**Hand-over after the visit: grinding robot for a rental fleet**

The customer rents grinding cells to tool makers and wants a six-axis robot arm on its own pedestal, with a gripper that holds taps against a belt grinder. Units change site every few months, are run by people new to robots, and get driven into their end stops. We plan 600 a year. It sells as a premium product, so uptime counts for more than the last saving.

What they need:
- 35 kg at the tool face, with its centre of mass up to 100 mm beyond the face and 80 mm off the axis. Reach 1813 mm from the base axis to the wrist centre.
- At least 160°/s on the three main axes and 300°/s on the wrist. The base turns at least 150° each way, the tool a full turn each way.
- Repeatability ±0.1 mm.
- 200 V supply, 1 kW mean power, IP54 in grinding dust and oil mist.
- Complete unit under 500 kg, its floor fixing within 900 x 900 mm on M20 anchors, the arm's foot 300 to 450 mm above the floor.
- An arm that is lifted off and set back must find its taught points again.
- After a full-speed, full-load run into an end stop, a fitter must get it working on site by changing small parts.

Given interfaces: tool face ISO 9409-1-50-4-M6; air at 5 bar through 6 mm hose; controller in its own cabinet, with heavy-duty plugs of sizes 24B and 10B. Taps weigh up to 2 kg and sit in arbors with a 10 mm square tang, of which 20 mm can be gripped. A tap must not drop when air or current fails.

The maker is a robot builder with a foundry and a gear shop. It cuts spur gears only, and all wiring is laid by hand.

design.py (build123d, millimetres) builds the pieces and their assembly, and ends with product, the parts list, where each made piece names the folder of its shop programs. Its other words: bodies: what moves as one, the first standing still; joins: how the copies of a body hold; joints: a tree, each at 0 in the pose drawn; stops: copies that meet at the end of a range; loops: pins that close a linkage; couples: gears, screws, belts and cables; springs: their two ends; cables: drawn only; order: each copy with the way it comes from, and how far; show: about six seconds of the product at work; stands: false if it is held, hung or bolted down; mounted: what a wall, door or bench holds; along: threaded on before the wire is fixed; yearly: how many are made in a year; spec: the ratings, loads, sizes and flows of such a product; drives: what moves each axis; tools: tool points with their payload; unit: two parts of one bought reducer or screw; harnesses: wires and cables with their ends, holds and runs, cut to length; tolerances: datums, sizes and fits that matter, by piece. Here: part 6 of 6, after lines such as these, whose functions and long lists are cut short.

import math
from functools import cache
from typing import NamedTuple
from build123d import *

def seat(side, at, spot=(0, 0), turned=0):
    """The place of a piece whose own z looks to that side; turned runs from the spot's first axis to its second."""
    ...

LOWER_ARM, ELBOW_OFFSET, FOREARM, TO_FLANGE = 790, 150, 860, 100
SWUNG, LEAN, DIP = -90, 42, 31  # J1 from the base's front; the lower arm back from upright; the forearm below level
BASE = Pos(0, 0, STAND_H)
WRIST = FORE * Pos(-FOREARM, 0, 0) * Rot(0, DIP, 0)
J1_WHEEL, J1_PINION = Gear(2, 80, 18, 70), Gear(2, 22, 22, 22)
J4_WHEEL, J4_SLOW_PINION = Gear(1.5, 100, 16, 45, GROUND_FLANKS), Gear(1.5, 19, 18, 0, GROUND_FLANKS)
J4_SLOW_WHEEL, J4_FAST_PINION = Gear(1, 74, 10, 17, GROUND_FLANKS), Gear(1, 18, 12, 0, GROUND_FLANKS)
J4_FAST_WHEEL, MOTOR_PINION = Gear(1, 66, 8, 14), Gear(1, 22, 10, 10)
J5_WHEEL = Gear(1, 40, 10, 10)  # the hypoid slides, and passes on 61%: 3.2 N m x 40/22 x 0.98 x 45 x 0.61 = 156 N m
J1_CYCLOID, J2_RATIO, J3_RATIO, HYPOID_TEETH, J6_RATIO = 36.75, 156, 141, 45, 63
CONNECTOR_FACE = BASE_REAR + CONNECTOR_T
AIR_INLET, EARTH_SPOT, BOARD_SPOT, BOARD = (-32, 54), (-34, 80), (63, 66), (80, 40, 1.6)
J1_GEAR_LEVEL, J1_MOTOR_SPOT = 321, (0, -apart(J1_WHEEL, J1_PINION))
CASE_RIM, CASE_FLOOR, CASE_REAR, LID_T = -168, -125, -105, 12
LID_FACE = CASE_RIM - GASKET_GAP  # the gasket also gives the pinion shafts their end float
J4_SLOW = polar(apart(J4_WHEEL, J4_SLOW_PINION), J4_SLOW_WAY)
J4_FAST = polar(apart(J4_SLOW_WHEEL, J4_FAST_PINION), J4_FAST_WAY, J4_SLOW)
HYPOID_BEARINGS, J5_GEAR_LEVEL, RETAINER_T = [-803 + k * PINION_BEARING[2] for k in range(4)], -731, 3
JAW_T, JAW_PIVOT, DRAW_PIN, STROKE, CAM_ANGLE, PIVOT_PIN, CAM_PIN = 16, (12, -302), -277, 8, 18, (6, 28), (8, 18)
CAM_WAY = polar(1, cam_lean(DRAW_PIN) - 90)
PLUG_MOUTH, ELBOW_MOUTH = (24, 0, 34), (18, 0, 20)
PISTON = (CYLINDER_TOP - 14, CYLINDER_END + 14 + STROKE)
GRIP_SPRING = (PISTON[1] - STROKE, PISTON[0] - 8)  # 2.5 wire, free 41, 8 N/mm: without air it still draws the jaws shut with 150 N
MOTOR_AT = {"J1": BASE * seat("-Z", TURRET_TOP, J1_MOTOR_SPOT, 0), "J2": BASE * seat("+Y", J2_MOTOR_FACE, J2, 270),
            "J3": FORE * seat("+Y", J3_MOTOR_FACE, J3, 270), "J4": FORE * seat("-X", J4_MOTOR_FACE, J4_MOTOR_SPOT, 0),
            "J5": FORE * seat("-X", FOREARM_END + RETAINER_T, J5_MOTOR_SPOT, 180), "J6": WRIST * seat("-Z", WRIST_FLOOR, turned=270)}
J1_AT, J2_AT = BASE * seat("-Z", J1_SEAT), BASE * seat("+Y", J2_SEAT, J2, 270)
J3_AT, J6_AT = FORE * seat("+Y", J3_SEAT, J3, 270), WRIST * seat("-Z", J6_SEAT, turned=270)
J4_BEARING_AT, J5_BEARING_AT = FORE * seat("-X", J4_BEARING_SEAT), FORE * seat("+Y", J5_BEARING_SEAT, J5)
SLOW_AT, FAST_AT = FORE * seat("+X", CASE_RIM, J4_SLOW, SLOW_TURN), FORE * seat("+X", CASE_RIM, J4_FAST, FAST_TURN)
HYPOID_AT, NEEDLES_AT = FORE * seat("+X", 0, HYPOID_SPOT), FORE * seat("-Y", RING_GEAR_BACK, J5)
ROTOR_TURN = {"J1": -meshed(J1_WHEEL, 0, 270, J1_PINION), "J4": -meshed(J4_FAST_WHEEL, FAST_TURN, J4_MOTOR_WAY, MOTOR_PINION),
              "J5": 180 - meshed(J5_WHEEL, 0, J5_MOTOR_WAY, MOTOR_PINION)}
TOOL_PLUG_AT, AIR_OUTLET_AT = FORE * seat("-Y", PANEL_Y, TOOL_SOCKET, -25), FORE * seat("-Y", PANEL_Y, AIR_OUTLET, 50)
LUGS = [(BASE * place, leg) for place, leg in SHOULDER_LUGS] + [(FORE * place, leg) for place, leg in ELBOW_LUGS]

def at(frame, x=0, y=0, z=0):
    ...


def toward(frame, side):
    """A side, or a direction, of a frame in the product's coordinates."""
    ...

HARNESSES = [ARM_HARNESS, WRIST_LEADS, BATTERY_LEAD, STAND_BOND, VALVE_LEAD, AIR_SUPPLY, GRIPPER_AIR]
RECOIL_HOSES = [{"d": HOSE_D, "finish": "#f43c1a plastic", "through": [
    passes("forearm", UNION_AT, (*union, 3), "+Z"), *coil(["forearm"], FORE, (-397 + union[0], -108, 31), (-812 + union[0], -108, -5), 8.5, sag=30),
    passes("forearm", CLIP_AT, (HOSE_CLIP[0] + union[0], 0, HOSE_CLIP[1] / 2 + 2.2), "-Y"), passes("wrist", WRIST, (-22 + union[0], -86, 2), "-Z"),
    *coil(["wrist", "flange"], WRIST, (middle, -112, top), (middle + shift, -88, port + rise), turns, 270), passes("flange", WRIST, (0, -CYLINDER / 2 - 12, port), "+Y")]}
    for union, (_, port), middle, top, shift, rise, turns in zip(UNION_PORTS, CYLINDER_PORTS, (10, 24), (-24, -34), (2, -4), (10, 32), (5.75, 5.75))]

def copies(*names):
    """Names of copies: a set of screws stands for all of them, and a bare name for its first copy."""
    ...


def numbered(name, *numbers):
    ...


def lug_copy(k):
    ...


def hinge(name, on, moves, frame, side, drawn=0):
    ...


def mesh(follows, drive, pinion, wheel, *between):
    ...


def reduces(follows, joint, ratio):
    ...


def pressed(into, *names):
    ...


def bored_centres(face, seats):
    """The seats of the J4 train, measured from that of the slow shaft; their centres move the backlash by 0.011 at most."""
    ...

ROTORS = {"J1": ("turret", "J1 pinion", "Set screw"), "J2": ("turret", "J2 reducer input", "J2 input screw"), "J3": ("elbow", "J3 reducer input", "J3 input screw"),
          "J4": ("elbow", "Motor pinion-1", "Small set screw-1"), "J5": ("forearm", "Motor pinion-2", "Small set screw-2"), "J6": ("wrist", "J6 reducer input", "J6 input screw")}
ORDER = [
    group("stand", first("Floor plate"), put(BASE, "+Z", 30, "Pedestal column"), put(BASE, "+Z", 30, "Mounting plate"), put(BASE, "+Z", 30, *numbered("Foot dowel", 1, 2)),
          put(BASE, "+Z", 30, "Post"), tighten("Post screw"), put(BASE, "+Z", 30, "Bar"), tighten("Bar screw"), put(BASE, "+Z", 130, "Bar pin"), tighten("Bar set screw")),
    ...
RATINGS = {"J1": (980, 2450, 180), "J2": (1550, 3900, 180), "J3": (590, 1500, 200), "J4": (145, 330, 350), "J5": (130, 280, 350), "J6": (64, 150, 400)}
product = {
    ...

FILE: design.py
    "joins": [
        ["Pedestal column-1", "Floor plate-1", "weld"], ["Mounting plate-1", "Pedestal column-1", "weld"], *pressed("Mounting plate", *numbered("Foot dowel", 1, 2)),
        *pressed("J1 stop pin", "J1 stop buffer"), *pressed("J2 stop peg", "J2 stop buffer"), *pressed("J1 cable tube", "J1 dust ring"), *pressed("Elbow housing", "J4 dust disc"),
        *pressed("Wrist housing", *numbered("Dowel", 5, 6)), *pressed("J5 hub", *numbered("J5 drive pin", 1, 2)),
        *pressed("Turret", "J1 lip seal"), *pressed("J4 output gear", "J4 cable pipe"),
        *pressed("Elbow housing", "J4 rear lip seal", "Roller bearing outer ring-2", *numbered("Dowel", 1, 2)),
        *pressed("Gear case lid", "J4 front lip seal"),
        *pressed("J4 slow pinion shaft", "J4 slow gear", *numbered("Roller bearing inner ring", 1, 2)),
        *pressed("J4 fast pinion shaft", "J4 fast gear", *numbered("Ball bearing inner ring", 1, 2)),
        *pressed("Forearm", *numbered("Dowel", 3, 4)), *pressed("Wrist housing", "J5 lip seal", "Pinion lip seal"), *pressed("Hypoid pinion", "J5 spur gear"),
        *pressed("Side cover", "Wrist lip seal"), *pressed("Hypoid ring gear", "Needle bearing"), *pressed("Cheek cover", "Needle bearing inner ring"),
        *pressed("Drawbar", "Cam pin"), *pressed("Gripper nose", *numbered("Pivot pin", 1, 2)),
        *([f"Clinch nut-{k}", lug_copy(k), "press"] for k in range(1, len(LUGS) + 1)), *pressed("Back plate", "Clinch nut-8"),
        *pressed("J5 motor plate", "Motor plate nut"),  # clinched: the sheet flows into the nut's undercut
        *pressed("Tool flange", "Short dowel-1"),  # a transition fit in the standard's 6 H7, captive under the adapter
        ["Grommet-1", "Arm cover-1", "snap"], ["Hood grommet-1", "Box hood-1", "snap"], ["Floor grommet-1", "Box floor-1", "snap"],
        ["Hose union-1", "Hose plate-1", "snap"], ["Box floor-1", "Box hood-1", "weld"],  # spot welds through the two tabs, not a seam
    ],
    "joints": [
        hinge("J1", "base", "turret", J1_AT, "-Z", SWUNG),
        hinge("J2", "turret", "lower arm", J2_AT, "-Z", -LEAN),
        hinge("J3", "lower arm", "elbow", J3_AT, "+Z", -LEAN - DIP),
        hinge("J4", "elbow", "forearm", J4_BEARING_AT, "-Z"),
        hinge("J5", "forearm", "wrist", J5_BEARING_AT, "+Z", DIP - 90),
        hinge("J6", "wrist", "flange", J6_AT, "+Z"),
        {"name": "grip", "type": "slide", "on": "flange", "moves": "piston", "at": at(WRIST, z=PISTON[0]), "axis": toward(WRIST, "-Z"), "range": [0, STROKE]},
        *(hinge(f"jaw {k}", "flange", f"jaw {k}", WRIST * Rot(0, 0, turn) * seat("+Y", 0, JAW_PIVOT), "+Z") for k, turn in ((1, 0), (2, 180))),
        hinge("J1 centre gear", "turret", "J1 centre gear", BASE * Pos(0, 0, J1_GEAR_LEVEL), "+Z"),
        hinge("J4 slow shaft", "elbow", "J4 slow shaft", SLOW_AT, "+Z"), hinge("J4 fast shaft", "elbow", "J4 fast shaft", FAST_AT, "+Z"),
        hinge("J5 pinion", "forearm", "J5 pinion", HYPOID_AT * Pos(0, 0, HYPOID_BEARINGS[0]), "+Z"),
        *(hinge(f"{joint} rotor", link, f"{joint} rotor", MOTOR_AT[joint], "-Z" if joint in ROTOR_TURN else "+Z") for joint, (link, *_) in ROTORS.items()),
    ],
    "stops": [{"joint": "grip", "at": end, "between": ["Cylinder piston-1", "Cylinder barrel-1"]} for end in (0, STROKE)],
    "springs": [{"copy": "Cylinder spring-1", "from": ["flange", at(WRIST, z=GRIP_SPRING[0])], "to": ["piston", at(WRIST, z=GRIP_SPRING[1])]}],
    "loops": [{"between": [f"jaw {k}", "piston"], "type": "slot", "at": at(WRIST, z=DRAW_PIN), "axis": toward(WRIST, "+Y"), "along": toward(WRIST, (sense * CAM_WAY[0], 0, CAM_WAY[1]))}
              for k, sense in ((1, 1), (2, -1))],
    "couples": [
        reduces("J1 centre gear", "J1", J1_CYCLOID), mesh("J1 rotor", "J1 centre gear", J1_PINION, J1_WHEEL, "J1 pinion", "J1 centre gear"),
        reduces("J2 rotor", "J2", -J2_RATIO), reduces("J3 rotor", "J3", -J3_RATIO), reduces("J6 rotor", "J6", J6_RATIO),
        mesh("J4 slow shaft", "J4", J4_SLOW_PINION, J4_WHEEL, "J4 slow pinion shaft", "J4 output gear"),
        mesh("J4 fast shaft", "J4 slow shaft", J4_FAST_PINION, J4_SLOW_WHEEL, "J4 fast pinion shaft", "J4 slow gear"),
        mesh("J4 rotor", "J4 fast shaft", MOTOR_PINION, J4_FAST_WHEEL, "Motor pinion-1", "J4 fast gear"),
        {"follows": "J5 pinion", "drive": "J5", "ratio": HYPOID_TEETH, "between": copies("Hypoid pinion", "Hypoid ring gear"), "unit": True},  # bought as a lapped pair, without a case
        mesh("J5 rotor", "J5 pinion", MOTOR_PINION, J5_WHEEL, "Motor pinion-2", "J5 spur gear"),
    ],
    "drives": [*({"joint": joint, "by": copies(f"{joint} motor stator", f"{joint} motor rotor"), "rated": rated, "peak": peak, "speed": speed, "brake": True}
                 for joint, (rated, peak, speed) in RATINGS.items()),
               {"joint": "grip", "by": ["Cylinder barrel-1", "Cylinder piston-1"], "rated": 340, "peak": 400, "speed": 100}],
    "tools": [{"on": "Tool flange-1", "at": at(WRIST, z=-TO_FLANGE), "payload_kg": 35}],  # the arm's rating; this gripper is for taps of 2 kg at most
    "tolerances": {
        "Elbow housing": bored_centres([CASE_RIM, 55, 80], [(CASE_FLOOR + 4, *J4_SLOW), (CASE_FLOOR + 4, *J4_FAST), (CASE_FLOOR + 1.5, 0, 0)]),
        "Gear case lid": bored_centres([LID_FACE, 55, 80], [(LID_FACE - 4, *J4_SLOW), (LID_FACE - 4, *J4_FAST)]),
    },
    "harnesses": HARNESSES,
    "cables": RECOIL_HOSES,
    "order": ORDER,
    "show": [{"move": {"J1": -30, "J2": 62, "J3": 68, "J5": -25, "grip": STROKE}, "seconds": 1.3},
             {"move": {"J2": 74, "J3": 72, "J5": 2}, "seconds": 0.5}, {"move": {"grip": 0}, "seconds": 0.3},
             {"move": {"J1": 40, "J2": 50, "J3": 75, "J5": 60}, "seconds": 1.2},
             {"move": {"J2": 58, "J4": 70, "J5": 95, "J6": 110}, "seconds": 1},
             {"move": {"J1": 55, "J4": -70, "J5": 25, "J6": -110}, "seconds": 1.4},
             {"move": {joint: 0 for joint in RATINGS}, "seconds": 1.3}],
    "stands": False,
    "mounted": ["Floor plate-1"],
    # The two covers and the rear box only guard: motors and plugs under them are sealed. Base, battery box, forearm and wrist are shut
    # by gaskets, and by sponge where the wires pass J1 and J4.
    "spec": {"grams": 419000, "volts": 200, "watts": 1000, "ip": 54,
             "flows": [{"of": "air", "bar": 5, "in": at(BASE, AIR_INLET[0], CONNECTOR_FACE + 28, AIR_INLET[1]), "out": at(AIR_OUTLET_AT, ELBOW_MOUTH[0] - 2, *ELBOW_MOUTH[1:])}]},
}
